Subject: Robot to carry our picking stands

Hello,

We move picking stands between store and packing with hand trucks, and the walking costs us more than the picking. We want a lifting mobile robot platform that drives under a stand, lifts it, carries it and sets it down. We plan on about 200 robots a year. This is a mid-priced product: it must last, but nobody pays for show.

A loaded stand weighs up to 1,000 kg and measures up to 1.2 x 1.2 m. Its centre of gravity may lie 80 mm off the middle and 400 mm above its underside. The underside is 330 mm above the floor. The legs leave a 900 mm entrance and a free circle of 1,300 mm. Two cones point down from the underside, 596 mm apart, each 50 mm wide at the root, 30 mm at the tip and 10 mm long. They must find their place when the robot stops up to 8 mm off. There is a printed code under the middle of each stand, and codes on the floor.

We need 60 mm of lift in 8 s or less. The load must keep its heading while the robot turns beneath it, any number of times the same way, with a quarter turn in 3 s. Loaded speed should be at least 1.2 m/s.

The halls are dry, so IP20 will do. The concrete sags by up to 10 mm within a robot's length. People walk in the same aisles, so the robot must see them and stop, to ISO 3691-4.

It should run an 8-hour shift and recharge at a dock within 3 hours. Our service lift takes 350 kg. If a robot dies under a load, our fitters must be able to lower the load by hand and roll the robot aside.

Regards,
Warehouse engineering

**Design reasoning**

**What 330 mm leaves**

The cones take 10 mm of the 330, so 320 mm is really free. I set the lowered height at 300 mm. Of the 60 mm stroke, 30 closes the gap and 30 lifts the legs off the floor. The body is 1,140 x 770 mm over its bumpers. With the corners swept back 25 degrees it turns in a circle of about 1.17 m, inside the 1.3 m between the legs.

At 310 kg for the robot, the floor carries 1,310 kg or 12.85 kN. That figure, a load centre 80 mm off, and a stop from full speed are the cases I size for.

**Keeping the driven tyres on a sagging floor**

Two driven wheels at mid-length let the robot turn on the spot, with castors at the corners. Six wheels on a rigid frame would leave a driven wheel hanging in a 10 mm dip. Springs over the drive wheels don't work either. To press each tyre down with the 2 kN it needs when loaded, two springs would push with 4 kN, and the empty robot weighs only 3.04 kN.

So each drive wheel shares a rocker with the rear castor on its side, and the front castors share a cross beam. The frame stands on three pivots, and tyre load follows payload. The rocker pivots lie 216 mm behind the wheels, the rear castors 204 mm behind the pivots, and the front castors 412 mm ahead of the wheels. The rockers take 412/628 = 66% of the weight and pass 204/420 = 49% of that to the tyres, or 2.05 kN each. Three degrees of rocking moves the wheel 11.3 mm and the rear castor 10.7 mm the other way. The wheel can then stand 11.3 + 10.7 x 412/832 = 16.6 mm off the line through the castors.

Tyre and castor together carry each rocker about 280 mm off the centreline. A load centre 80 mm to one side therefore takes 9.81 x 80/560 = 1.40 kN off one rocker, and 0.68 kN off its tyre. That leaves 1.37 kN. I brake at 0.7 m/s², which asks 1,310 x 0.7/2 = 459 N of each tyre, a friction of 0.34. With the weight shift and a diagonal offset it stays below 0.4, even before rolling resistance helps. Dry polyurethane on concrete should give that; a wet patch may not.

Each wheel has a 750 W servo and an 18:1 hub gearbox. Rated torque is 2.39 x 18 x 0.95 = 41 Nm, so the pair pushes with 2 x 41/0.09 = 910 N. Accelerating at 0.5 m/s² takes 655 N and leaves 255 N for rolling resistance. At 3,000 rpm the 180 mm wheels would do 1.57 m/s; I set 1.5.

**Lifting 1,000 kg from under a plate**

There is 204 mm between the frame's floor and the lowered carrier. Four screw jacks would fit, but they need a belt or chain to keep them level, right where the electronics sit, and an overrun drives them into their ends.

I use two cross shafts with four 60 mm arms that swing from 30 degrees below level to 30 above and raise the carrier through links. Tie rods keep the shafts in step, and four posts guide the carrier. One crank of 32 mm throw drives the front shaft through a rod. Its dead centres lie just outside the stroke, so it can turn right round and an overrun strikes nothing.

Load, plate, ring and carrier come to about 1,110 kg, or 10.9 kN. At mid-stroke the crank needs about 37 Nm per kN with friction: 403 Nm. A 750 W servo on a 250:1 cycloidal reducer gives 2.39 x 250 x 0.8 = 478 Nm. A 5 s stroke turns the crank at about 4.5 rpm, where the reducer is rated for 590 Nm.

If a load is already on the plate, the rod works hardest at the bottom, where the arms have a 52 mm lever and the rod 43 mm: 10.9 x 52/43 = 13.2 kN. I size for 13.4 kN. The 25 mm crank pin is one piece with its disc, in 42CrMo4. The force acts 12 mm from the disc, so its root sees 161 Nm and 105 MPa, or about 210 in the fillet; quenched and tempered bar thick enough for the 110 mm disc yields at 550. The front shaft is 46 mm hexagon bar in C45, and bending governs it: 13.4 x 172 x 322/494 = 1,500 Nm, or about 148 MPa, where normalised bar yields at 305. The hexagon carries the levers' torque without keys.

The rod also pushes the reducer forward. Its 20 mm bracket therefore bears in the corner of base plate and front web, so the thrust goes straight into the frame. Five screws and three pins keep it square, because the rod pushes 50 mm to one side of it. A flange along the top of the front web stiffens that web.

**A load that keeps its heading**

A centre pivot with rollers would be cheaper, but it blocks the view of the code under the stand. A crossed-roller slewing ring with a 406 mm bore leaves the middle open for a camera, and for a hatch to the power electronics. Nothing electrical turns with the plate, so it can turn endlessly without a slip ring.

A 1.2 m square stand of 1,000 kg has an inertia of 1,000 x 2.88/12 = 240 kgm². A 400 W servo through 25:1 and an 8:1 ring gear gives about 220 Nm. With the robot standing still, it turns such a load by a quarter in 2 x √(1.57 x 240/220) = 2.6 s before ring friction. When the load keeps its heading, its inertia drops out, and the drive mainly has to beat friction and keep pace. A quarter turn in 3 s peaks at 60 degrees a second, and the drive does 90.

The load plate is 10 mm S355 under a 5 mm rubber mat. Two sockets catch the cones. Their mouths are 52 mm wide, so a 30 mm tip finds its way from (52 − 30)/2 = 11 mm off. U-shaped screens round the carrier close the gap that opens when the plate rises.

**Two hundred a year**

This volume doesn't pay for press tools or castings. Frame, rockers and covers are laser-cut, then folded or welded; the levers are laser-cut and broached. Welding pulls plates out of true, so shaft seats, hub bores and the ring's seat are machined afterwards. Pivot pins and hubs are turned. Motors, gearboxes, slewing ring, castors, tyre treads, bushes and all electronics but one interface board are bought.

**Wires, people and spanners**

A 48 V, 40 Ah battery feeds four servo drives, each behind its own fuse. Cables pass below the levers in two trays on the floor, and hang in free bows to rockers and carrier. Each cover has one plug on a slack loop.

A laser scanner looks ahead over the front deck, and safety edges run round both ends. From 1.5 m/s the robot stops in 1.5²/1.4 = 1.61 m, so with 0.2 s of response and a margin the scanner's field reaches 2.2 m. A rear scanner would cost money and tail space. I left it out and limited reversing to 0.1 m/s. That isn't enough even without a stand: after a touch the robot runs on 0.1 x 0.2 + 0.1²/1.4 = 0.027 m, and the edge stands out only 15 mm. A scanner must watch the tail too.

Assembly runs upward from the welded frame: reducer bracket and power electronics, the lift linkage built on the bench, lift motor, carrier with ring, rockers and beam, control electronics and battery. Covers, wheels and plate come last. For service both covers slide off lengthwise with wheels and plate in place.

**Against the brief**

- Entrance, turning circle and height: met, at 770 mm of 900, about 1.17 m of 1.3 and 300 mm of 320.
- Mass: met, 310 kg of 350, or about 315 with the larger pack.
- Payload and load centre: shown only in part. The heaviest castor carries about 340 kg of its 400, and crank pin and front shaft stay below yield. Carrier, load plate, slewing ring and welds must still be worked out; tyre grip is to be tested.
- Lift: 60 mm, met. The 5 s hold by calculation, with 478 Nm against 403; friction under an offset load is to be tested.
- Heading: endless, met. Quarter turn in 3 s: the plate's drive is fast enough; ring friction and the drag of the castors are to be tested.
- Speed: met, 1.5 m/s against 1.2.
- Sagging floor: met, 16.6 mm against 10.
- Cones: met, 11 mm of capture against 8. Stopping accuracy is to be tested.
- Codes: one camera looks up through the ring and another down through the frame's floor; reading is to be tested.
- IP20: missed by the body as drawn, because the underside is open round the wheels and castors, and the castors' 146 mm holes let a 12.5 mm ball in. Guards must close it, or each live part be safe to touch by itself.
- Shift: too close to call when new, missed as the pack ages. 1,920 Wh at an estimated 230 W gives 8.3 h, which 5% of ageing uses up, and the draw is to be tested. With a second scanner's 4 W, a shift takes 8 x 234 = 1,872 Wh, so 3% of ageing misses it. The pack must grow to 50 Ah, which at 80% of its capacity holds 1,920 Wh and weighs about 5 kg more. That is only 48 Wh over the estimate, and the reserve for the brakes comes out of it, so the draw must be measured before the size is fixed.
- Charging: 40 Ah at 20 A is 2 h plus the taper, and 50 Ah 2.5 h, to be tested.
- ISO 3691-4: missed, and to be assessed again once scanners and lift edges are in. A stand's legs lie outside the touch edges, so nothing senses a person at its sides or rear, and the front legs cut into the scanner's view. Two safety scanners at opposite corners must replace the single one; their place among the covers, their height and the shadows of the legs have to be worked out. The lowered plate stops 15 mm above the covers, which can still trap a finger. Touch edges along the covers' upper rim must stop the lift; they and its run-on have to fit in that gap, and they must unclip for service, when the covers rise 14 mm to clear the bumpers.
- Lowering by hand: met. About 93 turns of an 8 mm key on the lift motor do it, but the front cover must come off first.
- Rolling aside: the brakes can be opened, by calculation; the push it takes isn't shown. The wheel brakes need 24 V to open, and the battery's reserve alone would leave a robot with a fully dead pack stuck. A 24 V socket beside the release switch therefore lets fitters open them from a portable battery. At an estimated 10 W each, the two brakes draw 2 x 10/24 = 0.83 A, and switch and socket carry 3 A. The force to roll 310 kg and turn both hub gearboxes backwards has to be measured before release.
- Life: open. The buyer has to tell us the lifts and distance per shift; from them, fatigue of welds and shafts and wear of bushes, treads and gears must be worked out before release.
- Price: not costed.

The two corner scanners, the lift edges, the guards for the underside and the larger pack are not in the model that follows. Next:

1. Fit the scanners and lift edges, and try them and the brake socket on a loaded robot. Release waits for all three.
2. Measure the draw over a shift, then find room for the larger pack. Release waits for it too.
3. Guard the underside or each live part, measure the push by hand, and work out the strengths and the life left open above. Release waits for these as well.

design.py (build123d, millimetres) builds the pieces and their assembly, and ends with product, the parts list, where each made piece names the folder of its shop programs. Its other words: bodies: what moves as one, the first standing still; joins: how the copies of a body hold; joints: a tree, each at 0 in the pose drawn; stops: copies that meet at the end of a range; loops: pins that close a linkage; couples: gears, screws, belts and cables; rolls: how it runs on the floor; cables: drawn only; order: each copy with the way it comes from, and how far; show: about six seconds of the product at work; along: threaded on before the wire is fixed; carries: the load of its use; yearly: how many are made in a year; spec: the ratings, loads, sizes and flows of such a product; drives: what moves each axis; tools: tool points with their payload. Part 1 of 5:

FILE: design.py
"""Under-ride mobile robot for 1,000 kg, with a 60 mm lift and an endless turntable. X is forward, Y left, Z up."""
import math
import re
from functools import cache

from build123d import *


def sin(degrees):
    return math.sin(math.radians(degrees))


def cos(degrees):
    return math.cos(math.radians(degrees))


def tan(degrees):
    return math.tan(math.radians(degrees))


def polar(radius, angles, x=0, y=0):
    return [(x + radius * cos(a), y + radius * sin(a)) for a in angles]


def corners(x, y):
    return [(a * x, b * y) for a in (1, -1) for b in (-1, 1)]


SIDES = (-1, 1)  # right, left
CLEAR = {3: 3.4, 4: 4.5, 5: 5.5, 6: 6.6, 8: 9, 10: 11, 12: 13.5}  # clearance holes
PITCH = {3: 0.5, 4: 0.7, 5: 0.8, 6: 1, 8: 1.25, 10: 1.5, 12: 1.75, 16: 2}
CLINCH = {4: (5.4, 7.9), 5: (6.4, 8.7)}  # shank and body of self-clinching nuts
DIAGONALS = (45, 135, 225, 315)
RUN = 0.04  # taken off a journal (f8)
PRESS = 0.035  # added to a pressed seat (s6)
FLOAT = 0.1  # end play between small turned parts
LEAD = 0.5  # lead-in chamfers

# Body
HEIGHT, GROUND = 300, 25
HALF_W, NOSE_X, NOSE_Y, SWEEP, CORNER_R, NOSE_R = 370, 555, 134, 25, 60, 80
CORNER_X = NOSE_X - (HALF_W - NOSE_Y) * tan(SWEEP)
SKIN, SKIN_R = 1.5, 1.5
HEM_Z, DECK_Z, TOP_Z, BEVEL = 39, 206, 270, 24
CREASE_Z, TOP_Y = TOP_Z - BEVEL, HALF_W - BEVEL
EAVE_Z = CREASE_Z - SKIN * sin(45)  # the shoulder stands on the skirt here
APRON_X, APRON_RAMP = 120, 27
LEAN = 24  # of the seam and the shield
SEAM_X, SEAM_GAP = -29, 16  # at the crease
ARCH_R, STRIP_ARCH_R = 94, 92
FACET_X = (-272, -232, -247)  # at the top edge, the crease and the top plate
FACET_SEATS = (1.35, 0.05, 1)  # taken off its edges, where it meets skirt, shoulder and top
TAIL_X, TAIL_SEAM, TAIL_TACKS = -374, 1, (-240, -80, 80, 240)  # the seam across the rear top, and where it is bridged
SHIELD_X, SHIELD_NOSE_X, SHIELD_NOSE_Y, SHIELD_T, SHIELD_LAP = 292, 450, 103, 1.2, 12
SHIELD_SCREWS = ((264, 236), (274, 215))
SHIELD_SLIT, SHIELD_KNOCKOUT, SHIELD_NOTCHES = (140, 96, 24), (232, 42, 46), (54, 212)  # along the foot and up the face
SHIELD_RELIEF, SHIELD_NOTCH_H = 184, 2.25  # the long notch in the foot of its middle face
HEM_SCREWS_X, HEM_SCREW_Z, NOSE_SCREW_Y, NOSE_SCREW_Z, COVER_HOLE, COVER_SLOT = (149, 310), 45, 87, 50, 5, 7
STAY_X, STAY_Z, STAY_T, STAY_W, STAY_DROP = 108, 230, 4, 20, 56
LIGHT_X, LIGHT_U, LIGHT_Z, LIGHT_H = 372, 89, 71, 20  # centres of the round ends; u runs along a swept face from its corner
RECESS, RECESS_DEPTH = ((58, DECK_Z), (58, 148), (168, 139), (205, DECK_Z)), 20
STOP_AT, START_AT, SELECTOR_AT, RESET_AT, BUTTON_HOLE = (151, 175), (87, 180), (100, 178), (158, 180), 22.3
TAIL_RISE = TOP_Z - DECK_Z  # a second stop button sits in the rear left face, so much higher
CAP_AT, CAP_D, CAP_GAP, SOCKET_STUDS = (158, 75), 46, 1.2, 32
CAP_BORE, CAP_RING, CAP_GROOVE = 29.7, (27, 1.5), (-6.5, -4.5)  # an O-ring, squeezed 10%, holds the cap in its socket
OBLONG_L, OBLONG_H, OBLONG_Z, SLIT = 68, 18, 93, 1.5
VENT_X, VENT_PITCH, VENT_W, VENT_SLANT = -256, 7, 2.4, 28
VENT_ROWS = ((102, 21, 15), (91.5, 7, 14), (67, 21, 10), (56.5, 7, 9))  # foot, height, count
DOOR, DOOR_GAP = ((121, 65), (244, 65), (244, 143), (217, 204), (121, 204)), 0.8
HINGE_PIN = (4, 7)
HINGE_X, KNUCKLE, GRIP_AT, GRIP, CATCH_AT = 130, 8, (242, 120), (9, 10, 20), (256, 95)  # the grip: lip, stand-off and length
HINGE_Y, DOOR_SWING = HALF_W - SKIN - KNUCKLE / 2, 115
STRIP_STUDS = ((-38, 222), (-104, 120))
SPEAKER_AT, SPEAKER_STUDS = (-204, 96), 66
ANTENNA_X, ANTENNA_S, ANTENNA_RISE, CLIP_X, CLIP_S, CLIP_PITCH = -98, 18, 8, -132, 7, 13  # s runs down the shoulder
CONTACT_Z, CONTACT_WINDOW, CONTACT_STUDS, CONTACT_PITCH = 110, (104, 34), 64, 52  # charging contacts in the tail
BUMPER_X, BUMPER_OUT, BUMPER_H = 340, 15, 13.6
POCKET_X, POCKET_Y, POCKET_Z, POCKET_WING = (451, 545), 54, 160, 80
POCKET_LEAD = (175, 18)  # height and size of the hole for the scanner's cables
GATE_W, GATE_Z, GATE_LAP, GATE_GAP = 56, 250, 5, 0.8  # deck and shield are notched to slide past the scanner, and a tongue of its pocket closes the notch
POCKET_SCREWS = [(x, s * 69) for x in (474, 515) for s in SIDES]
SCANNER_X, SCANNER_W, SCANNER_BASE, SCANNER_H, SCANNER_D, SCANNER_HOLES = 513, 60, 44, 86, 43, 22

# Load plate
MAT_T, PLATE_T = 5, 10
PLATE_Z = HEIGHT - MAT_T - PLATE_T
PLATE_NOSE, PLATE_CORNER, PLATE_R = (546, 149), (437, 356), (80, 50)
WELL_D, WELL_Z, WELL_HOLE, WELL_POST = 406, 262, 90, 15
WELL_SCREWS, WELL_SPARE, CUP_SCREWS = corners(104, 95), ((-149, 0), (149, 0), (-55, -150)), polar(52, range(0, 360, 90))
RACE_SCREWS = polar(245, [22.5 + 45 * k for k in range(8)])
SPACER_SCREWS = polar(276, [s * a for a in (30, 45, 125, 140) for s in SIDES])
PLATE_DOWEL = polar(245, [45])
MAT_HOLE = 20
SOCKET_X, SOCKET_D, SOCKET_NECK, SOCKET_H, SOCKET_RIM, SOCKET_CONE, SOCKET_SCREW = 298, 80, 54, 13.5, 4, (52, 32, 11), 33
WINDOW_X, WINDOW, WINDOW_SCREWS = 476, (60, 108), corners(24, 48)

# Frame
BASE_T, WEB_T, RIM_T, RIM_TOP, RIM_X, LINK_T, LEVER_T = 6, 10, 4, 56, APRON_X, 8, 20
RIM_GAP, RIM_EASE, RIVET_HOLE = 1, 2, 6  # the covers clear the rims by the heads of the rivet nuts, and by so much more on the swept faces
FLOOR = GROUND + BASE_T
WEB_Y, WEB_TOP, FRONT_X, REAR_X = 265, 200, 315, -335  # inner faces
WEB_OUT = WEB_Y + WEB_T
FLANGE_LAP, FLANGE_W, FLANGE_END_W, FLANGE_MIDDLE, FLANGE_R = 5, 45, 12, 200, 5  # the flange on the front web's top edge
TAB, TAB_H, TAB_PLAY, SIDE_TABS, CROSS_TABS = 40, 5, 0.2, (-290, -160, 160, 280), (-160, 160)  # the webs stand in slots of the base plate
SKIM, SPOT_D = 1, 90  # seats for flanges and guide blocks are milled so deep in the welded frame
PAD_R, PAD_ASIDE, PAD_BELOW = 10, 1, 4  # a pad is cut from above with the side of an end mill, which stays 7 clear of the front web
MOTOR_WINDOW, WHEEL_BAY, PIN_NOTCH = (116, 150), (RIM_X, 280), 36
CABLE_WINDOW, SIDE_WINDOW = 80, (214, 100)  # each is lined with a grommet
FRONT_WINDOWS, REAR_WINDOWS = [(s * 195, 100) for s in SIDES], [(s * 190, 110) for s in SIDES]
BUMPER_LEAD, TIE_HOLE, TIE_EDGE = (352, 35, 6), 9, 18  # the small holes hold a web on the mill, and later take cable ties
SIDE_TIES = [*[(x, FLOOR + TIE_EDGE) for x in (-315, -90, 100, 295)], *[(x, WEB_TOP - TIE_EDGE) for x in (-120, 70, 214)]]

# Wheels and suspension
WHEEL_D, WHEEL_W, RIM_D, HUB_D = 180, 50, 154, 115
AXLE_Z = WHEEL_D / 2
RIM_SCREWS, JACK_HOLES, HUB_SCREWS = polar(67.5, range(0, 360, 45)), polar(67.5, (22.5, 202.5)), polar(33.5, range(0, 360, 60))
ROCKER_Y, ROCKER_T, ROCK = 292, 20, 3
HUB_Y = ROCKER_Y + ROCKER_T
HUB_OUT, HUB_FLANGE, HUB_FLANGE_D = 54, 22, 146  # the wheel's face stands 4 behind the skin, and so can rise past the arch
GEARBOX_SCREWS = polar(50, [a + s * 12 for a in range(0, 360, 90) for s in SIDES])
THRUST_T, END_PLAY, WELD_PLAY = 2, 0.25, 0.2  # flange of a large bush; play beside it; play of a spigot that is welded in
PIVOT_D, PIVOT_BORE, PIVOT_SHOULDER, PIVOT_HUB = 30, 34, 44, (50, 58, 40)  # a hub: spigot, collar and length
BEAM_D, BEAM_BORE, BEAM_SHOULDER, BEAM_HUB = 40, 44, 56, (60, 68, 60)
BEAM_SPIGOT, BEAM_FLANGE, BEAM_FLANGE_T, BEAM_SCREWS = 26, 96, 10, polar(40, range(0, 360, 90))
BEAM_HUB_X, BEAM_X, BEAM_HALF = 338, 346, 245
BUFFER_PIN, BUFFER_COLLAR, BUFFER_D, BUFFER_L, ROCKER_STOP, BEAM_STOP = 30, (36, 17), 40, 24, (-120, 106), (95, AXLE_Z)
REAR_CASTER, FRONT_CASTER = (-420, 222), (412, 195)
CASTER_D, CASTER_TRAIL, CASTER_H, CASTER_PLATE, CASTER_HOLES, CASTER_ROOM = 75, 22, 105, 90, corners(36, 36), 146
CASTERS = [(x, s * y) for x, y in (REAR_CASTER, FRONT_CASTER) for s in SIDES]

# Servo motors with brake and encoder: square, length, spigot, bolt circle, screw, shaft, its length, key
SERVO_80 = (80, 160, 70, 90, 6, 19, 35, 6)
SERVO_60 = (60, 135, 50, 70, 5, 14, 30, 5)
SERVO_FLANGE = 10
POWER_SOCKET, ENCODER_SOCKET, SAFETY_SOCKET = 0.68, 0.9, 0.46  # as parts of a motor's length
WIND_KEY, WIND_HOLE = 8, 14  # the lift motor takes a hexagon key in its tail
WHEEL_RATIO, LIFT_RATIO, TURN_RATIO = 18, 250, 25

# Lift
STROKE, ARM, SWING, LINK, SHAFT_Z, LUG_X = 60, 60, 30, 120, 120, 160
SHAFTS_X = [s * LUG_X - ARM * (1 + cos(SWING)) / 2 for s in (1, -1)]  # front, rear
ARM_ANGLE, TIE_ANGLE, DRIVE_ANGLE = -SWING, 90 - SWING, SWING  # lowered
ARM_Y, TIE_Y, ROD_Y = 220, 150, -75
HEX, HEX_PLAY, JOURNAL, JOURNAL_BORE, HEX_END, SHAFT_END, SHAFT_FLOAT = 46, 0.1, 30, 34, 238, 256, 0.5
HUB_R, EYE_R, PIN_D, PIN_BORE, PIN_HEAD, BUSH_T = 40, 18, 20, 23, (26, 3), 1.5
LINK_SCREW = (16, 22, 30, 14)  # ISO 7379: thread, its length, head and its height
FORK_PLAY = 0.5  # beside each bush flange; laser plate to EN 10051 is 0.3 or 0.4 off its thickness at most, and this takes it up
FORK = LEVER_T / 2 + BUSH_T + FORK_PLAY  # from the middle of a lever to the strap beside it
ROD_GRIP = 2 * (FORK + LEVER_T + FORK_PLAY)
HOUSING_D, HOUSING_FLANGE, HOUSING_T, HOUSING_SCREWS = 50, 84, 8, polar(34, DIAGONALS)
HOUSING_Y = WEB_OUT - SKIM
HOUSING_L = HOUSING_Y - HEX_END - THRUST_T - SHAFT_FLOAT
# The crank can turn right round: its dead centres, 2.3 below and 2.1 above the stroke, end the travel, so an overrun strikes nothing
CRANK_X, THROW, ROD, CRANK_D, CRANK_T, CRANK_PILOT = 228, 32, 108, 110, 25, 26
CRANK_PIN_D, CRANK_PIN_BORE, CRANK_ROOT_R, CRANK_GROOVE, CRANK_GRIP, CRANK_EYE_R = 25, 28, 1.5, 23.9, 2 * FORK, 24
CLIP_GROOVE_W, PIN_TIP = 1.3, 4.5  # DIN 471, and how far a pin stands out past its grip
CRANK_SCREWS = polar(40, range(60, 301, 48))
CRANK_Y = ROD_Y + FORK + CRANK_T  # the reducer's output face
REDUCER_D, REDUCER_PILOT, REDUCER_FLANGE, REDUCER_NOSE, REDUCER_BACK = 159, 130, 18, 23, 50
REDUCER_SCREWS = polar(72.5, [22.5 + 45 * k for k in range(8)])
BRACKET_Y, BRACKET_X, BRACKET_T = CRANK_Y + REDUCER_NOSE, 142, 20
# The reducer's bracket is finished on its own. The rod presses it into the corner of front web and base plate, where five screws hold it.
# Three pins set it parallel to the side webs' seats; the frame's holes for them are reamed from outside, after welding
BRACKET_MID, BRACKET_R, BRACKET_RELIEF, BRACKET_CLEAR, BRACKET_PIN = BRACKET_Y - BRACKET_T / 2, 70, 12, 10.5, (10, 24)
FOOT_SCREWS_X, FOOT_PINS_X, BACK_SCREWS_Z, BACK_PINS_Z = (178, CRANK_X, 278), (156,), (74, 166), (54, 186)
BRACKET_CLAMPS = ((158, 72), (280, 66), (278, 186))  # hold it on the mill
POSTS, POST_D, POST_BORE, POST_L, POST_SPIGOT = [(x, s * 225) for x in (275, -285) for s in SIDES], 25, 28, 172, 16
POST_HOLE = POST_SPIGOT + 1  # the posts find their bushes, and are tightened last
BLOCK_W, BLOCK_H, BLOCK_NOSE, BLOCK_Z, BLOCK_SCREWS = 44, 70, 21, 128, [(x, z) for x in (-13, 13) for z in (16, 54)]
BLOCK_BACK = WEB_Y + SKIM - POSTS[1][1]
CARRIER_Z, CARRIER_T, CARRIER_HOLE, CARRIER_R, WELL_TAB = 235, 12, 396, 72, 20
SPACER_D, SPACER_GAP = 574, 3  # the spacer ring turns wholly inside the screen
CARRIER_ENDS, CARRIER_Y = (-337, 310), SPACER_D / 2 + SPACER_GAP
CARRIER_MID, CARRIER_HALF = sum(CARRIER_ENDS) / 2, (CARRIER_ENDS[1] - CARRIER_ENDS[0]) / 2
CARRIER_CLAMPS = corners(235, 225) + [(-250, s * 55) for s in SIDES]  # hold it on the mill
CARRIER_TOP = CARRIER_Z + CARRIER_T
SCREEN_Z, SCREEN_R, SCREEN_GAP = (205, 281), 65, 5.5  # it ends 4 under the load plate all round; the gap is to the covers
SCREEN_SCREW_Y, SCREEN_SCREWS_X = 150, (60, 230)
SWITCH_D, SWITCH_L, SWITCH_HOLE, SWITCH_GAP, SWITCH_ASIDE = 12, 56, 12.5, 2, 9

# Each rocker swings on the rear shaft's housing, about midway between its wheel and its castor, so the drive wheels bear a third of the weight.
PIVOT = (SHAFTS_X[1], SHAFT_Z)
PIVOT_FACE, BEAM_FACE = ROCKER_Y - HOUSING_Y - THRUST_T - END_PLAY, BEAM_HUB_X - FRONT_X - WEB_T - THRUST_T - END_PLAY
PIVOT_END, BEAM_END = (face + hub[2] + 2 * (THRUST_T + END_PLAY) for face, hub in ((PIVOT_FACE, PIVOT_HUB), (BEAM_FACE, BEAM_HUB)))
WHEEL_TRAVEL = -PIVOT[0] * sin(ROCK)

ARM_PINS = [polar(ARM, [ARM_ANGLE], x, SHAFT_Z)[0] for x in SHAFTS_X]
TIE_PINS = [polar(ARM, [TIE_ANGLE], x, SHAFT_Z)[0] for x in SHAFTS_X]
ROD_PIN = polar(ARM, [DRIVE_ANGLE], SHAFTS_X[0], SHAFT_Z)[0]
LINK_ANGLE = math.degrees(math.acos((LUG_X - ARM_PINS[0][0]) / LINK))
LUG_PINS = [polar(LINK, [LINK_ANGLE], *p)[0] for p in ARM_PINS]
SWITCHES = [(ARM_PINS[0][0], ARM_PINS[0][1] + rise) for rise in (-SWITCH_ASIDE, STROKE + SWITCH_ASIDE)]  # they see the rim of a link pin's head


def crank_angle(pin):
    """Where the crank stands when the drive levers' pin is at that place."""
    far, way = math.dist(pin, (CRANK_X, SHAFT_Z)), math.atan2(pin[1] - SHAFT_Z, pin[0] - CRANK_X)
    return math.degrees(way - math.acos((far**2 + THROW**2 - ROD**2) / (2 * far * THROW)))


CRANK_ANGLE = crank_angle(ROD_PIN)
CRANK_PIN = polar(THROW, [CRANK_ANGLE], CRANK_X, SHAFT_Z)[0]
ROD_ANGLE = math.degrees(math.atan2(ROD_PIN[1] - CRANK_PIN[1], ROD_PIN[0] - CRANK_PIN[0]))

# Turntable
MODULE, RING_TEETH, PINION_TEETH, BACKLASH, PINION_W, PINION_BORE, PINION_KEY = 3, 176, 22, 0.15, 22, 16, 5
PINION_X = -MODULE * (RING_TEETH + PINION_TEETH) / 2
RACE_D, INNER_H, RACE_LIFT, SPACER_T = 460, 36, 2, 10
RACE_SEAT, RACE_SINK, SEAT_D = 1, 12, (WELL_D - 4, RACE_D + 4)
OUTER_H = PLATE_Z - SPACER_T - CARRIER_TOP - RACE_LIFT
INNER_SCREWS, INNER_DOWELS = polar(217, range(0, 360, 30)), polar(217, (15, 195))
ANGLE_W, ANGLE_L, ANGLE_AXIS, ANGLE_PILOT, ANGLE_SCREWS = 62, 112, 81, 50, corners(20, 40)
HOME_X, HOME_NOTCH, CUP_H, CUP_WALL, CAMERA_SCREWS = 281, 3 * SWITCH_D, 62, 3, ((-16, 0), (16, 0))

# Equipment: centre, turn, length, width and height
EAR, EAR_T = 8, 3
UNITS = {
    "computer": (336, -316, 0, 120, 50, 130),
    "radio": (504, 0, 90, 80, 45, 26),
    "safety": (376, 304, 0, 100, 45, 105),
    "converter": (440, 0, 90, 120, 56, 35),
    "contactor": (4, -60, 0, 72, 44, 56),
    "fuse block": (4, 60, 0, 88, 44, 40),
    "precharge": (-256, -36, 90, 44, 28, 28),
    "chopper": (-304, 0, 90, 110, 44, 36),
    "gyro": (148, 320, 90, 36, 36, 20),
}
WEB_UNITS = {"fuse": (-216, 175, 0, 60, 30, 34), "charge relay": (216, 175, 0, 60, 36, 40)}  # on the back of the rear web, by y and z
CAMERA_Z, FLOOR_CAMERA, FLOOR_WINDOW = 100, (44, 44, 36), (60, 96)  # the floor camera sees 80 x 128 of the floor
HAT_HALF, HAT_W, HAT_T, HAT_SCREWS = 33, 72, 3, corners(48, 24)
DUCT_X, DUCT_Y, DUCT, DUCT_SCREWS, DUCT_TIES = -55, 104, (410, 40, 30), [(x, 0) for x in (-185, 0, 185)], range(-180, 181, 60)
TRAY_X, TRAY, TRAY_POSTS, POST_H = -116, (128, 160, 6), corners(58, 40), 10
DRIVES_Y, DRIVE = (-60, -20, 20, 60), (80, 34, 86)
TRAY_TOP = FLOOR + POST_H + TRAY[2]
BOARD_AT, BOARD, BOARD_R, BOARD_HOLES = (236, 320), (120, 80, 1.6), 3, corners(55, 35) + [(0, s * 35) for s in SIDES]
PLUG_PITCH, PLUG_ROW, PLUG_END = 16, 32, 52
PLUGS_X = [s * (12 + k * PLUG_PITCH) for s in SIDES for k in range(3)]
PLUGS = {
    "supply": (-PLUG_END, 0),
    **{name: (x, PLUG_ROW) for name, x in zip(("safety", "gyro", "computer", "lowered", "raised", "home"), PLUGS_X)},
    **{name: (x, -PLUG_ROW) for name, x in (("rear cover", -28), ("front cover", 20), ("release", 44))},
    "radio": (PLUG_END, PLUG_PITCH),
}
BATTERY_X, BATTERY, BATTERY_PLUG_Z, CRADLE_T = -441, (180, 290, 210), 175, 2
STRAPS_X, STRAP_W, STRAP_T, STRAP_SCREW_Y = (-362, -507), 24, 3, 162
PAD, PAD_GAP, PAD_Y = (20, 40, 5), 3.5, 120  # foam under the straps, squeezed 30%
STAND_X, STAND_L, STAND_Y, STAND_T, STAND_SCREWS = 505, 68, 78, 3, corners(22, 98)
PANEL_X, PANEL_Y, PANEL_W, PANEL_H, PANEL_T, PANEL_SCREWS = 192, -326, 104, 170, 2, ((-44, -18), (44, -18))
ISOLATOR_AT, FUSE_AT, RELEASE_AT, BRAKE_SOCKET_AT = (-20, 136), (24, 128), (-20, 52), (28, 59)
# The leads of each cover meet in a junction under its top. From there one cable rolls in a loop to a plug on the left web, behind the seam
HARNESS_AT, HARNESS, HARNESS_SCREWS = (-28, 186), (120, 30, 37), ((-44, 0), (44, 0))
COVER_PLUG, PLUG_THREAD, PLUG_RISE = (26, 46), (22, 10), 23
JUNCTIONS_X, JUNCTION_Y, JUNCTION, JUNCTION_STUDS = (108, -182), 324, (64, 36, 28), 40
COVER_TRAVEL, LOOP_D, LOOP_TOP = 190, 12, (334, 250)  # a cover slides so far before its plug must come off


def at(x=0, y=0, z=0, up=(0, 0, 1), along=(1, 0, 0)):
    return Location(Plane((x, y, z), x_dir=along, z_dir=up))


def lane(y, t, x=0, z=0, turn=0):
    """A plate of thickness t, drawn in x and z, with its middle at y."""
    return at(x, y + t / 2, z, (0, -1, 0)) * Rot(0, 0, turn)


def outward(side, y, x=0, z=0):
    return at(x, side * y, z, (0, side, 0), (-side, 0, 0))


def forward(x, y=0, z=0):
    return at(x, y, z, (1, 0, 0), (0, 1, 0))


def swept_point(u, z, depth=0, side=-1):
    """A point on a swept front face, or that far behind it."""
    return (CORNER_X + u * sin(SWEEP) - depth * cos(SWEEP), side * (HALF_W - u * cos(SWEEP) - depth * sin(SWEEP)), z)


def swept_normal(side):
    return (cos(SWEEP), side * sin(SWEEP), 0)


def swept(u, z, depth=0, side=-1):
    return at(*swept_point(u, z, depth, side), swept_normal(side), (-side * sin(SWEEP), cos(SWEEP), 0))


def on_shoulder(x, s, rise=0):
    """On the right shoulder, s down from its upper edge."""
    return at(x, -TOP_Y - (s + rise) * sin(45), TOP_Z - (s - rise) * sin(45), (0, -1, 1))


def seam_x(z, end):
    """The edge of the front (1) or rear (-1) cover at that height."""
    return SEAM_X + end * SEAM_GAP / 2 - (z - CREASE_Z) * tan(LEAN)


def shield_point(y, z):
    run = min(HALF_W - abs(y), HALF_W - SHIELD_NOSE_Y) / (HALF_W - SHIELD_NOSE_Y)
    return (SHIELD_X + run * (SHIELD_NOSE_X - SHIELD_X) - (z - DECK_Z) * tan(LEAN), y, z)


def ears(length):
    return [(s * (length / 2 + EAR), 0) for s in SIDES]


def unit_place(name):
    if name in WEB_UNITS:
        return at(REAR_X - WEB_T, *WEB_UNITS[name][:2], (-1, 0, 0), (0, 1, 0))
    x, y, turn = UNITS[name][:3]
    return at(x, y, FLOOR) * Rot(0, 0, turn)


def unit_screws(units):
    return [p for x, y, turn, length, _, _ in units.values() for p in polar(length / 2 + EAR, (turn, turn + 180), x, y)]


def moved(points, x=0, y=0):
    return [(a + x, b + y) for a, b in points]


def rounded(points):
    """A face from its corners; a third number rounds that corner."""
    spots, ends = [Vector(*p[:2]) for p in points], []
    for k, (p, here) in enumerate(zip(points, spots)):
        back, on = (spots[k - 1] - here).normalized(), (spots[(k + 1) % len(spots)] - here).normalized()
        radius, half = p[2] if len(p) > 2 else 0, back.get_angle(on) / 2
        leg = radius / tan(half)
        ends.append((here + back * leg, radius and here + (back + on).normalized() * (radius / sin(half) - radius), here + on * leg))
    arcs = [Edge.make_three_point_arc(*e) for e in ends if e[1]]
    lines = [Edge.make_line(a[2], b[0]) for a, b in zip(ends, ends[1:] + ends[:1]) if (a[2] - b[0]).length > 1e-6]
    face = Face(Wire(arcs + lines))
    return face if face.normal_at().Z > 0 else -face


def both_ways(points):
    """An outline from its half on the -y side."""
    return [*points, *[(p[0], -p[1], *p[2:]) for p in reversed(points)]]


def plan(inset, ease=0):
    """The body's outline, that far inside the skin; its swept faces lie further in by the ease."""
    corner = (CORNER_X - inset * tan(45 - SWEEP / 2) - ease / cos(SWEEP), inset - HALF_W, CORNER_R - inset)
    nose = (NOSE_X - inset, inset * tan(SWEEP / 2) + ease / sin(SWEEP) - NOSE_Y, NOSE_R - inset)
    return rounded(both_ways([(-nose[0], *nose[1:]), (-corner[0], *corner[1:]), corner, nose]))


def rim_plan(inset=0):
    return plan(SKIN + RIM_GAP + inset, RIM_EASE)


def wall(outer, inner):
    return Face(outer.outer_wire(), [inner.outer_wire()])


def band(points, t):
    """The section of a folded strip: the points run along one face, and the metal lies to their left."""
    spots = [Vector(*p) for p in points]
    ways = [(b - a).normalized() for a, b in zip(spots, spots[1:])]
    near, far = [], []
    for spot, a, b in zip(spots, ways[:1] + ways, ways + ways[-1:]):
        turn, shift = a.cross(b).Z, Vector(-a.Y - b.Y, a.X + b.X) * (t / (1 + a.dot(b)))
        radii = (0, 0) if abs(turn) < 1e-6 else (2 * t, t) if turn > 0 else (t, 2 * t)
        near.append((spot.X, spot.Y, radii[0]))
        far.append((spot.X + shift.X, spot.Y + shift.Y, radii[1]))
    return rounded(near + far[::-1])


def folded(t, *facets):
    """A folded sheet from its facets, counter-clockwise on the show face. Each later facet hangs on its first edge."""
    loops = [[Vector(p) for p in f] for f in facets]
    normals = [sum((a.cross(b) for a, b in zip(f, f[1:] + f[:1])), Vector()).normalized() for f in loops]
    ways = [[(b - a).normalized() for a, b in zip(f, f[1:] + f[:1])] for f in loops]
    back, hinges = [[0] * len(f) for f in loops], []
    for j in range(1, len(loops)):
        i, k = next((i, k) for i in range(j) for k, way in enumerate(ways[i]) if way.dot(ways[j][0]) < -0.9999 and (loops[j][0] - loops[i][k]).cross(way).length < 1e-3)
        angle, away = normals[i].get_angle(normals[j]), normals[j].dot(normals[i].cross(ways[i][k])) < 0
        back[i][k] = back[j][0] = (SKIN_R + t * away) * tan(angle / 2)
        hinges.append((i, k, j, angle, away))
    for f, n, w, b in zip(loops, normals, ways, back):
        f[:] = [p + (w[k] * b[k - 1] - w[k - 1] * b[k]) / n.dot(w[k - 1].cross(w[k])) for k, p in enumerate(f)]
    solids = [Solid.extrude(Face(Wire.make_polygon(f)), n * -t) for f, n in zip(loops, normals)]
    for i, k, j, angle, away in hinges:
        start, way, n = loops[i][k], ways[i][k], normals[i]
        reach = [(p - start).dot(way) for p in (loops[i][(k + 1) % len(loops[i])], *loops[j][:2])]
        a, b = start + way * max(0, reach[2]), start + way * min(reach[:2])
        axis = Axis(a - n * (SKIN_R + t), way) if away else Axis(a + n * SKIN_R, -way)
        solids.append(Solid.revolve(Face(Wire.make_polygon([a, b, b - n * t, a - n * t])), angle, axis))
    return solids[0].fuse(*solids[1:]).clean()


def other_side(facet):
    """A facet mirrored to the left, with its first edge still first."""
    left = [(x, -y, z) for x, y, z in facet]
    return [left[1], left[0], *left[:1:-1]]


def section(points):
    """Half a section through the Z axis, from radii and heights."""
    return Plane.XZ * rounded(points)


def mouths(part, *diameters):
    return [e for e in part.edges().filter_by(GeomType.CIRCLE) if e.is_closed and any(abs(2 * e.radius - d) < 1e-4 for d in diameters)]


def gear(teeth):
    """An involute outline of 20 degrees, with a tooth on +X."""
    pitch = MODULE * teeth / 2
    base, root, tip = pitch * cos(20), pitch - 1.25 * MODULE, pitch + MODULE
    involute = lambda r: math.tan(math.acos(min(base / r, 1))) - math.acos(min(base / r, 1))
    half = lambda r: math.degrees((math.pi * MODULE / 2 - BACKLASH) / (2 * pitch) + involute(pitch) - involute(r))
    foot, edges = max(base, root + 0.35 * MODULE), []
    flank = [(root, half(foot) + math.degrees(0.38 * MODULE / root)), (root + 0.17 * MODULE, half(foot) + math.degrees(0.1 * MODULE / root))]
    flank += [(r, half(r)) for r in (foot, (foot + tip) / 2, tip)]
    for k in range(teeth):
        up, down = ([polar(r, [360 * k / teeth + s * a])[0] for r, a in flank[::-s]] for s in SIDES)
        onward = polar(root, [360 * (k + 1) / teeth - flank[0][1]])[0]
        edges += [Edge.make_three_point_arc(*p) for p in (up[:3], up[2:], down[:3], down[2:])]
        edges += [Edge.make_line(up[-1], down[0]), Edge.make_line(down[-1], onward)]
    return Face(Wire(edges))


UP, DOWN = (Align.CENTER, Align.CENTER, Align.MIN), (Align.CENTER, Align.CENTER, Align.MAX)


def drill(points, d):
    """Round holes in the open sketch."""
    with Locations(*points):
        Circle(d / 2, mode=Mode.SUBTRACT)


def bore(places, d, depth):
    """Holes that reach so far to each side of their places."""
    with Locations(*places):
        Cylinder(d / 2, 2 * depth, mode=Mode.SUBTRACT)


def blind(places, d, depth):
    """Tapped blind holes: the thread, and the tap drill's hole beyond it."""
    core = (d - PITCH[d]) / 2
    shape = Solid.revolve(section([(0, 0), (d / 2, 0), (d / 2, -depth), (core, -depth), (core, -depth - 3 * PITCH[d]), (0, -depth - 3 * PITCH[d] - core * tan(20))]), 360, Axis.Z)
    with Locations(*places):
        add(shape, mode=Mode.SUBTRACT)


def pin_holes(places, d, depth):
    """Blind holes that end in the drill's point."""
    shape = Solid.revolve(section([(0, 0), (d / 2, 0), (d / 2, -depth), (0, -depth - d / 2 * tan(20))]), 360, Axis.Z)
    with Locations(*places):
        add(shape, mode=Mode.SUBTRACT)


def bracket_holes(face, screws, pins, t):
    """Through a plate of the frame, from its outer face: for the screws and pins of the reducer's bracket."""
    with Locations(*[face * Pos(*p) for p in screws]):
        CounterSinkHole(BRACKET_CLEAR / 2, 9, t, counter_sink_angle=90)
    bore([face * Pos(*p) for p in pins], BRACKET_PIN[0], t)


# ---------------------------------------------------------------- frame


def make_base_plate():
    with BuildPart() as plate:
        with BuildSketch():
            add(rim_plan(RIM_T))
            with Locations(*[(0, s * HALF_W) for s in SIDES]):
                RectangleRounded(2 * WHEEL_BAY[0], 2 * (HALF_W - WHEEL_BAY[1]), 12, mode=Mode.SUBTRACT)
            with Locations(*[(x, s * (WEB_Y + WEB_T / 2)) for x in SIDE_TABS for s in SIDES]):
                Rectangle(TAB + TAB_PLAY, WEB_T + TAB_PLAY, mode=Mode.SUBTRACT)
            with Locations(*[(x, y) for x in (FRONT_X + WEB_T / 2, REAR_X - WEB_T / 2) for y in CROSS_TABS]):
                Rectangle(WEB_T + TAB_PLAY, TAB + TAB_PLAY, mode=Mode.SUBTRACT)
            drill(CASTERS, CASTER_ROOM)
            RectangleRounded(*FLOOR_WINDOW, 4, mode=Mode.SUBTRACT)
            drill(moved(BOARD_HOLES, *BOARD_AT), 3)
            drill(unit_screws(UNITS) + moved(TRAY_POSTS, TRAY_X) + HAT_SCREWS, 4)
            drill([p for s in SIDES for p in moved(DUCT_SCREWS, DUCT_X, s * DUCT_Y)], 4)
            drill(moved(STAND_SCREWS, STAND_X) + moved(PANEL_SCREWS, PANEL_X, PANEL_Y), 5)
            drill([(x, s * STRAP_SCREW_Y) for x in STRAPS_X for s in SIDES], 5)
        extrude(amount=BASE_T)
        bracket_holes(at(0, BRACKET_MID, 0, (0, 0, -1)), [(x, 0) for x in FOOT_SCREWS_X], [(x, 0) for x in FOOT_PINS_X], BASE_T)
    return plate.part


def tabs(places):
    """Tabs under a web, in the open sketch."""
    with Locations(*[(x, FLOOR) for x in places]):
        Rectangle(TAB, 2 * TAB_H)


def side_web_blank(side):
    with BuildPart() as web:
        with BuildSketch():
            add(rounded([(REAR_X - WEB_T, FLOOR), (FRONT_X + WEB_T, FLOOR), (FRONT_X + WEB_T, WEB_TOP), (REAR_X - WEB_T, WEB_TOP)]))
            tabs(SIDE_TABS)
            RectangleRounded(MOTOR_WINDOW[0], 2 * MOTOR_WINDOW[1], 10, mode=Mode.SUBTRACT)
            drill(LUG_PINS, PIN_NOTCH)  # the upper link pins go in through these
            drill([SIDE_WINDOW], CABLE_WINDOW)
            drill(SIDE_TIES, TIE_HOLE)
            for x in SHAFTS_X:
                drill([(x, SHAFT_Z)], HOUSING_D)
                drill(moved(HOUSING_SCREWS, x, SHAFT_Z), 8)
            drill([ROCKER_STOP], BUFFER_PIN)
            drill([p for x, _ in POSTS[::2] for p in moved(BLOCK_SCREWS, x, BLOCK_Z)], CLEAR[8])
            if side > 0:
                drill(SWITCHES, SWITCH_HOLE)
                drill(moved(HARNESS_SCREWS, *HARNESS_AT), 4)
        extrude(amount=WEB_T)
    return web.part


def side_web(side):
    """After welding, both shaft seats are bored and spot-faced from outside, and the guide blocks' pads are milled from above."""
    outside, inside = (WEB_T, 0)[::-side]
    with BuildPart() as web:
        add(side_web_blank(side))
        with BuildSketch(Plane.XY.offset(outside)):
            with Locations(*[(x, SHAFT_Z) for x in SHAFTS_X]):
                Circle(SPOT_D / 2)
        extrude(amount=SKIM, both=True, mode=Mode.SUBTRACT)
        with BuildSketch(Plane.XZ.offset(-WEB_TOP)):
            with Locations(*[(x, inside + side * (PAD_R - SKIM)) for x, _ in POSTS[::2]]):
                SlotCenterToCenter(BLOCK_W + 2 * PAD_ASIDE, 2 * PAD_R)
        extrude(amount=WEB_TOP - BLOCK_Z + PAD_BELOW, mode=Mode.SUBTRACT)
        chamfer([e for e in mouths(web.part, HOUSING_D) if abs(e.arc_center.Z - outside) < 2 * SKIM], LEAD)
    return web.part


def make_side_web():
    return side_web(-1)


def make_left_side_web():
    return side_web(1)


def cross_web(windows):
    with BuildSketch() as web:
        add(rounded([(-WEB_Y, FLOOR), (WEB_Y, FLOOR), (WEB_Y, WEB_TOP), (-WEB_Y, WEB_TOP)]))
        tabs(CROSS_TABS)
        drill(windows, CABLE_WINDOW)
        drill([(s * 70, z) for s in SIDES for z in (FLOOR + TIE_EDGE, WEB_TOP - TIE_EDGE)], TIE_HOLE)
    return web.sketch


def make_front_web():
    with BuildPart() as web:
        extrude(cross_web(FRONT_WINDOWS), WEB_T)
        bore([(0, AXLE_Z)], BEAM_SPIGOT, WEB_T)
        bore(moved(BEAM_SCREWS, 0, AXLE_Z), 8, WEB_T)
        bore([BEAM_STOP], BUFFER_PIN, WEB_T)
        bracket_holes(at(BRACKET_MID, 0, WEB_T), [(0, z) for z in BACK_SCREWS_Z], [(0, z) for z in BACK_PINS_Z], WEB_T)
        chamfer(ShapeList(mouths(web.part, BEAM_SPIGOT)).sort_by(Axis.Z)[-1], LEAD)
    return web.part


def make_web_flange():
    """Lies on the front web from side web to side web, and keeps it from bowing under the rod's force. Its ends taper to clear the deck"""
    with BuildPart() as flange:
        extrude(rounded(both_ways([(0, -WEB_OUT), (FLANGE_END_W, -WEB_OUT, FLANGE_R), (FLANGE_W, -FLANGE_MIDDLE / 2)])), WEB_T)
    return flange.part


def make_rear_web():
    with BuildPart() as web:
        extrude(cross_web(REAR_WINDOWS), WEB_T)
        bore(unit_screws(WEB_UNITS), 4, WEB_T)
    return web.part


def reducer_bracket_blank(stock=0):
    """stock: what is left on the two edges that bear on the frame. The corner between them clears the frame's weld."""
    foot, back = FLOOR - stock, FRONT_X + stock
    with BuildPart() as blank:
        with BuildSketch():
            add(rounded([(BRACKET_X, foot), (FRONT_X - BRACKET_RELIEF - stock, foot), (back, FLOOR + BRACKET_RELIEF + stock), (back, WEB_TOP), (BRACKET_X, WEB_TOP, BRACKET_R)]))
            drill([(CRANK_X, SHAFT_Z)], REDUCER_PILOT)
            drill(moved(REDUCER_SCREWS, CRANK_X, SHAFT_Z), 8)
            drill(BRACKET_CLAMPS, TIE_HOLE)
        extrude(amount=BRACKET_T)
    return blank.part


def make_reducer_bracket():
    edges = lambda xs, zs: [at(x, FLOOR, BRACKET_T / 2, (0, -1, 0)) for x in xs] + [forward(FRONT_X, z, BRACKET_T / 2) for z in zs]
    with BuildPart() as bracket:
        add(reducer_bracket_blank())
        chamfer(mouths(bracket.part, REDUCER_PILOT), LEAD)
        blind(edges(FOOT_SCREWS_X, BACK_SCREWS_Z), 8, 16)
        pin_holes(edges(FOOT_PINS_X, BACK_PINS_Z), BRACKET_PIN[0], 20)
    return bracket.part


def hem_screws(depth=0):
    """The screws along the lower edge of the front cover; the rear cover has them turned half round."""
    return [outward(s, HALF_W - depth, x, HEM_SCREW_Z) for s in SIDES for x in HEM_SCREWS_X] + [forward(NOSE_X - depth, s * NOSE_SCREW_Y, NOSE_SCREW_Z) for s in SIDES]


def make_rim():
    with BuildPart() as rim:
        with BuildSketch(Plane.XY.offset(GROUND)):
            add(wall(rim_plan(), rim_plan(RIM_T)))
        extrude(amount=RIM_TOP - GROUND)
        split(bisect_by=Plane.YZ.offset(RIM_X))
        bore(hem_screws(SKIN + RIM_GAP), RIVET_HOLE, RIM_T + 1)
        bore([outward(-1, HALF_W - SKIN - RIM_GAP, *BUMPER_LEAD[:2])], BUMPER_LEAD[2], RIM_T + 1)
    return rim.part


def make_cover_stay():
    reach = HALF_W - SKIN - RIM_GAP - WEB_OUT
    with BuildPart() as stay:
        extrude(band([(-reach, -STAY_DROP), (0, -STAY_DROP), (0, 10)], STAY_T), STAY_W / 2, both=True)
        bore([forward(0)], RIVET_HOLE, STAY_T)
    return stay.part


def make_cable_tray():
    """Takes the cables along the floor, below the reach of the levers; they are tied through its walls."""
    length, width, high = DUCT
    with BuildPart() as tray:
        extrude(Plane.YZ * band([(-width / 2, high), (-width / 2, 0), (width / 2, 0), (width / 2, high)], SKIN), length / 2, both=True)
        bore(DUCT_SCREWS, CLEAR[4], SKIN)
        with BuildSketch(Plane.XZ):
            with Locations(*[(x, high - 8) for x in DUCT_TIES]):
                SlotOverall(12, 4)
        extrude(amount=width, both=True, mode=Mode.SUBTRACT)
    return tray.part


def make_camera_stand():
    top, foot = CAMERA_Z - HAT_T - FLOOR, HAT_SCREWS[1][0] + 8
    with BuildPart() as stand:
        extrude(Plane.XZ * band([(-foot, 0), (-HAT_HALF, 0), (-HAT_HALF, top), (HAT_HALF, top), (HAT_HALF, 0), (foot, 0)], HAT_T), HAT_W / 2, both=True)
        bore(HAT_SCREWS, CLEAR[4], HAT_T)
        bore([(0, 0, top)], 42, HAT_T)
        bore([(0, y, top) for y, _ in ears(FLOOR_CAMERA[0])], 4, HAT_T)
    return stand.part


def make_battery_cradle():
    half = BATTERY[0] / 2 + 1 + CRADLE_T
    with BuildPart() as cradle:
        extrude(Plane.XZ * band([(-half, 25), (-half, 0), (half, 0), (half, 25)], CRADLE_T), BATTERY[1] / 2 - 5, both=True)
        bore([(0, y) for y in (-80, 0, 80)], 50, CRADLE_T)
    return cradle.part


def make_battery_strap():
    half, top, foot = BATTERY[1] / 2 + 1, BATTERY[2] + CRADLE_T + PAD_GAP, STRAP_SCREW_Y + 8
    with BuildPart() as strap:
        extrude(Plane.YZ * band([(-foot, 0), (-half, 0), (-half, top), (half, top), (half, 0), (foot, 0)], STRAP_T), STRAP_W / 2, both=True)
        bore([(0, s * STRAP_SCREW_Y) for s in SIDES], CLEAR[5], STRAP_T)
    return strap.part


def make_electronics_tray():
    with BuildPart() as tray:
        with BuildSketch():
            RectangleRounded(*TRAY[:2], 8)
            drill(TRAY_POSTS, CLEAR[4])
            drill([p for y in DRIVES_Y for p in moved(ears(DRIVE[0]), 0, y)], 4)
        extrude(amount=TRAY[2])
    return tray.part


def make_service_panel():
    with BuildPart() as panel:
        extrude(Plane.YZ * band([(-27, 0), (PANEL_T, 0), (PANEL_T, PANEL_H)], PANEL_T), PANEL_W / 2, both=True)
        bore(PANEL_SCREWS, CLEAR[5], PANEL_T)
        bore([outward(-1, 0, *p) for p in (ISOLATOR_AT, FUSE_AT, RELEASE_AT, BRAKE_SOCKET_AT)], BUTTON_HOLE, PANEL_T)
    return panel.part


def make_scanner_stand():
    half, top, foot = STAND_Y - STAND_T, POCKET_Z - SKIN - STAND_T - FLOOR, STAND_SCREWS[1][1] + 12
    with BuildPart() as stand:
        extrude(Plane.YZ * band([(-foot, 0), (-half, 0), (-half, top), (half, top), (half, 0), (foot, 0)], STAND_T), STAND_L / 2, both=True)
        bore(STAND_SCREWS, CLEAR[5], STAND_T)
        bore([(x, y, top) for x, y in moved(corners(SCANNER_HOLES, SCANNER_HOLES), SCANNER_X - STAND_X - 4)], CLEAR[4], STAND_T)
    return stand.part


def make_interface_board():
    with BuildPart() as board:
        with BuildSketch():
            RectangleRounded(*BOARD[:2], BOARD_R)
            drill(BOARD_HOLES, 3.2)
        extrude(amount=BOARD[2])
    return board.part


# ---------------------------------------------------------------- suspension and wheels


def stop_window(arm):
    return BUFFER_D + 4 * arm * sin(ROCK / 2)


def make_rocker():
    tail, end, (x, z), (stop,) = REAR_CASTER[0] - 35, 62, *moved([PIVOT], 0, -AXLE_Z), moved([ROCKER_STOP], 0, -AXLE_Z)
    hump = [(x + 60, end, 80), (x, z + 50, 60), (x - 60, end, 80)]
    with BuildPart() as rocker:
        with BuildSketch():
            add(rounded([(end, -end, end), (end, end, end), *hump, (tail, end, 10), (tail, 8, 5), (-345, 8, 20), (-270, -32, 60), (-100, -32, 60), (-30, -end, 62)]))
            drill([(0, 0)], SERVO_80[2])
            drill(polar(SERVO_80[3] / 2, DIAGONALS), SERVO_80[4])
            drill(GEARBOX_SCREWS, CLEAR[8])
            drill([(x, z)], PIVOT_HUB[0])
            drill([stop], stop_window(math.dist(PIVOT, ROCKER_STOP)))
        extrude(amount=ROCKER_T)
        chamfer(mouths(rocker.part, SERVO_80[2]), LEAD)
    return rocker.part


def make_beam():
    with BuildPart() as beam:
        with BuildSketch():
            half = [(BEAM_HALF, 62, 10), (BEAM_HALF, 8, 5), (150, 8, 20), (125, -46, 20)]
            add(rounded(half + [(-y, z, r) for y, z, r in reversed(half)]))
            drill([(0, 0)], BEAM_HUB[0])
            drill([(BEAM_STOP[0], 0)], stop_window(BEAM_STOP[0]))
        extrude(amount=ROCKER_T)
    return beam.part


def welded_hub(sizes, collar_z, seat):
    """Sets its two bushes well apart; it is bored after welding."""
    spigot, collar, length, r = (sizes[0] - WELD_PLAY) / 2, sizes[1] / 2, sizes[2], seat / 2
    with BuildPart() as hub:
        revolve(section([(r, 0), (spigot - 1, 0), (spigot, 1), (spigot, collar_z), (collar, collar_z), (collar, length - 1), (collar - 1, length), (r, length)]), Axis.Z)
        chamfer(mouths(hub.part, seat), LEAD)
    return hub.part


def make_pivot_hub():
    return welded_hub(PIVOT_HUB, ROCKER_T, PIVOT_BORE)


def make_beam_hub():
    return welded_hub(BEAM_HUB, BEAM_X + ROCKER_T - BEAM_HUB_X, BEAM_BORE)


def make_buffer_pin():
    """Goes through its web, and is welded on both faces."""
    spigot, r, collar, high = (BUFFER_PIN - WELD_PLAY) / 2, BUFFER_PIN / 2, BUFFER_COLLAR[0] / 2, BUFFER_COLLAR[1]
    end = high + BUFFER_L
    with BuildPart() as pin:
        revolve(section([(0, -WEB_T), (spigot - 2, -WEB_T), (spigot, 2 - WEB_T), (spigot, 0), (collar, 0), (collar, high), (r, high), (r, end - 1), (r - 1, end), (0, end)]), Axis.Z)
    return pin.part


def shelf(outline):
    with BuildPart() as plate:
        with BuildSketch():
            add(rounded(both_ways(outline)))
            drill(CASTER_HOLES, 8)
        extrude(amount=WEB_T)
    return plate.part


def make_rocker_shelf():
    return shelf([(-47, -47, 8), (47, -47, 8), (ROCKER_Y - REAR_CASTER[1], -30)])


def make_beam_shelf():
    return shelf([(-47, -47, 8), (FRONT_CASTER[0] - BEAM_X - ROCKER_T, -47)])


def make_gusset():
    with BuildPart() as gusset:
        extrude(rounded([(8, 0), (70, 0), (70, 8), (8, 32), (0, 32), (0, 8)]), WEB_T)
    return gusset.part

def journal(flange, t, shoulder, face, d, end):
    """Radii and heights of a flange on z = 0, and of the journal that stands on it."""
    r = (d - RUN) / 2
    return [(flange / 2, 0), (flange / 2, t - LEAD), (flange / 2 - LEAD, t), (shoulder / 2, t), (shoulder / 2, face), (r, face), (r, end - 1), (r - 1, end), (0, end)]


def make_pivot_pin():
    """Houses the rear cross shaft's bush inside the web, and carries the rocker outside it."""
    body, seat, floor, pilot = (HOUSING_D - 0.02) / 2, JOURNAL_BORE / 2, SHAFT_END + 2 - HOUSING_Y, 12.5
    housing = [(0, floor + pilot * tan(20)), (pilot, floor), (seat, floor), (seat, 1 - HOUSING_L), (seat + 1, -HOUSING_L), (body - 1, -HOUSING_L), (body, 1 - HOUSING_L), (body, 0)]
    with BuildPart() as pin:
        revolve(section(housing + journal(HOUSING_FLANGE, HOUSING_T, PIVOT_SHOULDER, PIVOT_FACE, PIVOT_D, PIVOT_END)), Axis.Z)
        bore(HOUSING_SCREWS, CLEAR[8], HOUSING_T)
        blind([(0, 0, PIVOT_END)], 12, 24)
    return pin.part


def make_beam_pin():
    spigot = (BEAM_SPIGOT - 0.02) / 2
    with BuildPart() as pin:
        revolve(section([(0, -9), (spigot - 1, -9), (spigot, -8), (spigot, 0), *journal(BEAM_FLANGE, BEAM_FLANGE_T, BEAM_SHOULDER, BEAM_FACE, BEAM_D, BEAM_END)]), Axis.Z)
        bore(BEAM_SCREWS, CLEAR[8], BEAM_FLANGE_T)
        blind([(0, 0, BEAM_END)], 16, 29)
    return pin.part


def make_wheel_rim():
    hub, recess, outer, foot = HUB_D / 2, HUB_FLANGE_D / 2 + 0.5, RIM_D / 2, HUB_OUT - WHEEL_W
    with BuildPart() as rim:
        revolve(section([(recess + LEAD, foot), (outer, foot), (outer, HUB_OUT), (hub + LEAD, HUB_OUT), (hub, HUB_OUT - LEAD), (hub, HUB_FLANGE + 1), (hub + 1, HUB_FLANGE), (recess, HUB_FLANGE), (recess, foot + LEAD)]), Axis.Z)
        bore([(x, y, HUB_OUT) for x, y in RIM_SCREWS], CLEAR[6], HUB_OUT - HUB_FLANGE)
        bore([(x, y, HUB_OUT) for x, y in RIM_SCREWS], 12, 7)
        blind([(x, y, HUB_OUT) for x, y in JACK_HOLES], 6, 12)
    return rim.part


def make_tyre():
    """Polyurethane, which a wheel maker casts onto the rim and turns true."""
    foot, middle = HUB_OUT - WHEEL_W, HUB_OUT - WHEEL_W / 2
    flank = WHEEL_D / 2 - WHEEL_W / 2 * tan(0.6)  # a slight crown
    with BuildPart() as tyre:
        revolve(section([(RIM_D / 2, foot), (flank, foot, 3), (WHEEL_D / 2, middle), (flank, HUB_OUT, 3), (RIM_D / 2, HUB_OUT)]), Axis.Z)
    return tyre.part


# ---------------------------------------------------------------- lift


def make_cross_shaft():
    radius = (JOURNAL - RUN) / 2
    half = [(0, SHAFT_END), (radius - 1, SHAFT_END), (radius, SHAFT_END - 1), (radius, HEX_END), (HEX / 2 - 0.5, HEX_END), (HEX / 2 + 4, HEX_END - 4.5)]
    with BuildPart() as shaft:
        with BuildSketch():
            RegularPolygon(HEX / 2, 6, major_radius=False)
        extrude(amount=SHAFT_END, both=True)
        revolve(section(both_ways(half)), Axis.Z, mode=Mode.INTERSECT)
    return shaft.part


def lever(flat, eye):
    """A lever along +X. flat: the direction in which the flat under its set screw faces."""
    lean = math.degrees(math.asin((HUB_R - EYE_R) / ARM))
    with BuildPart() as part:
        with BuildSketch():
            Circle(HUB_R)
            with Locations((ARM, 0)):
                Circle(EYE_R)
            add(rounded(both_ways(polar(HUB_R, [lean - 90]) + polar(EYE_R, [lean - 90], ARM))))
            RegularPolygon((HEX + HEX_PLAY) / 2, 6, major_radius=False, rotation=flat + 30, mode=Mode.SUBTRACT)
            drill([(ARM, 0)], eye)
        extrude(amount=LEVER_T)
        bore([set_screw_place(flat, HUB_R)], 8, HUB_R - HEX / 2 + 1)
        chamfer(mouths(part.part, eye), LEAD)
    return part.part


def set_screw_place(flat, radius):
    return at(radius * cos(flat), radius * sin(flat), LEVER_T / 2, (cos(flat), sin(flat), 0), (0, 0, 1))


def make_lift_arm():
    return lever(180, PIN_BORE)


def make_tie_lever():
    return lever(90, PIN_BORE)


def make_drive_lever():
    return lever(180, PIN_D)


def link(length, t, eye):
    with BuildPart() as part:
        with BuildSketch():
            with Locations((length / 2, 0)):
                SlotCenterToCenter(length, 2 * EYE_R)
            drill([(0, 0), (length, 0)], eye)
        extrude(amount=t)
        chamfer(mouths(part.part, eye), LEAD)
    return part.part


def make_link_strap():
    return link(LINK, LINK_T, PIN_D)


def make_tie_strap():
    return link(2 * LUG_X, LINK_T, PIN_D)


def make_connecting_rod():
    lean = math.degrees(math.asin((CRANK_EYE_R - EYE_R) / ROD))
    with BuildPart() as part:
        with BuildSketch():
            Circle(CRANK_EYE_R)
            with Locations((ROD, 0)):
                Circle(EYE_R)
            add(rounded(both_ways(polar(CRANK_EYE_R, [lean - 90]) + polar(EYE_R, [lean - 90], ROD))))
            drill([(0, 0)], CRANK_PIN_BORE)
            drill([(ROD, 0)], PIN_BORE)
        extrude(amount=LEVER_T)
        chamfer(mouths(part.part, CRANK_PIN_BORE, PIN_BORE), LEAD)
    return part.part


def pin_end(d, groove, grip):
    """Radii and heights at the end of a journal, with the groove for a DIN 471 circlip."""
    r, far, end = (d - RUN) / 2, grip + CLIP_GROOVE_W, grip + PIN_TIP
    return [(r, grip), (groove / 2, grip), (groove / 2, far), (r, far), (r, end - 1), (r - 1, end), (0, end)]


def make_rod_pin():
    """Pressed into one drive lever up to its head, and borne by the other as well."""
    r, seat, rim, high = (PIN_D - RUN) / 2, (PIN_D + PRESS) / 2, PIN_HEAD[0] / 2, PIN_HEAD[1]
    with BuildPart() as pin:
        revolve(section([(0, -high), (rim - LEAD, -high), (rim, LEAD - high), (rim, 0), (seat, 0), (seat, LEVER_T - 1), (r, LEVER_T - 1), *pin_end(PIN_D, 19, ROD_GRIP)]), Axis.Z)
    return pin.part
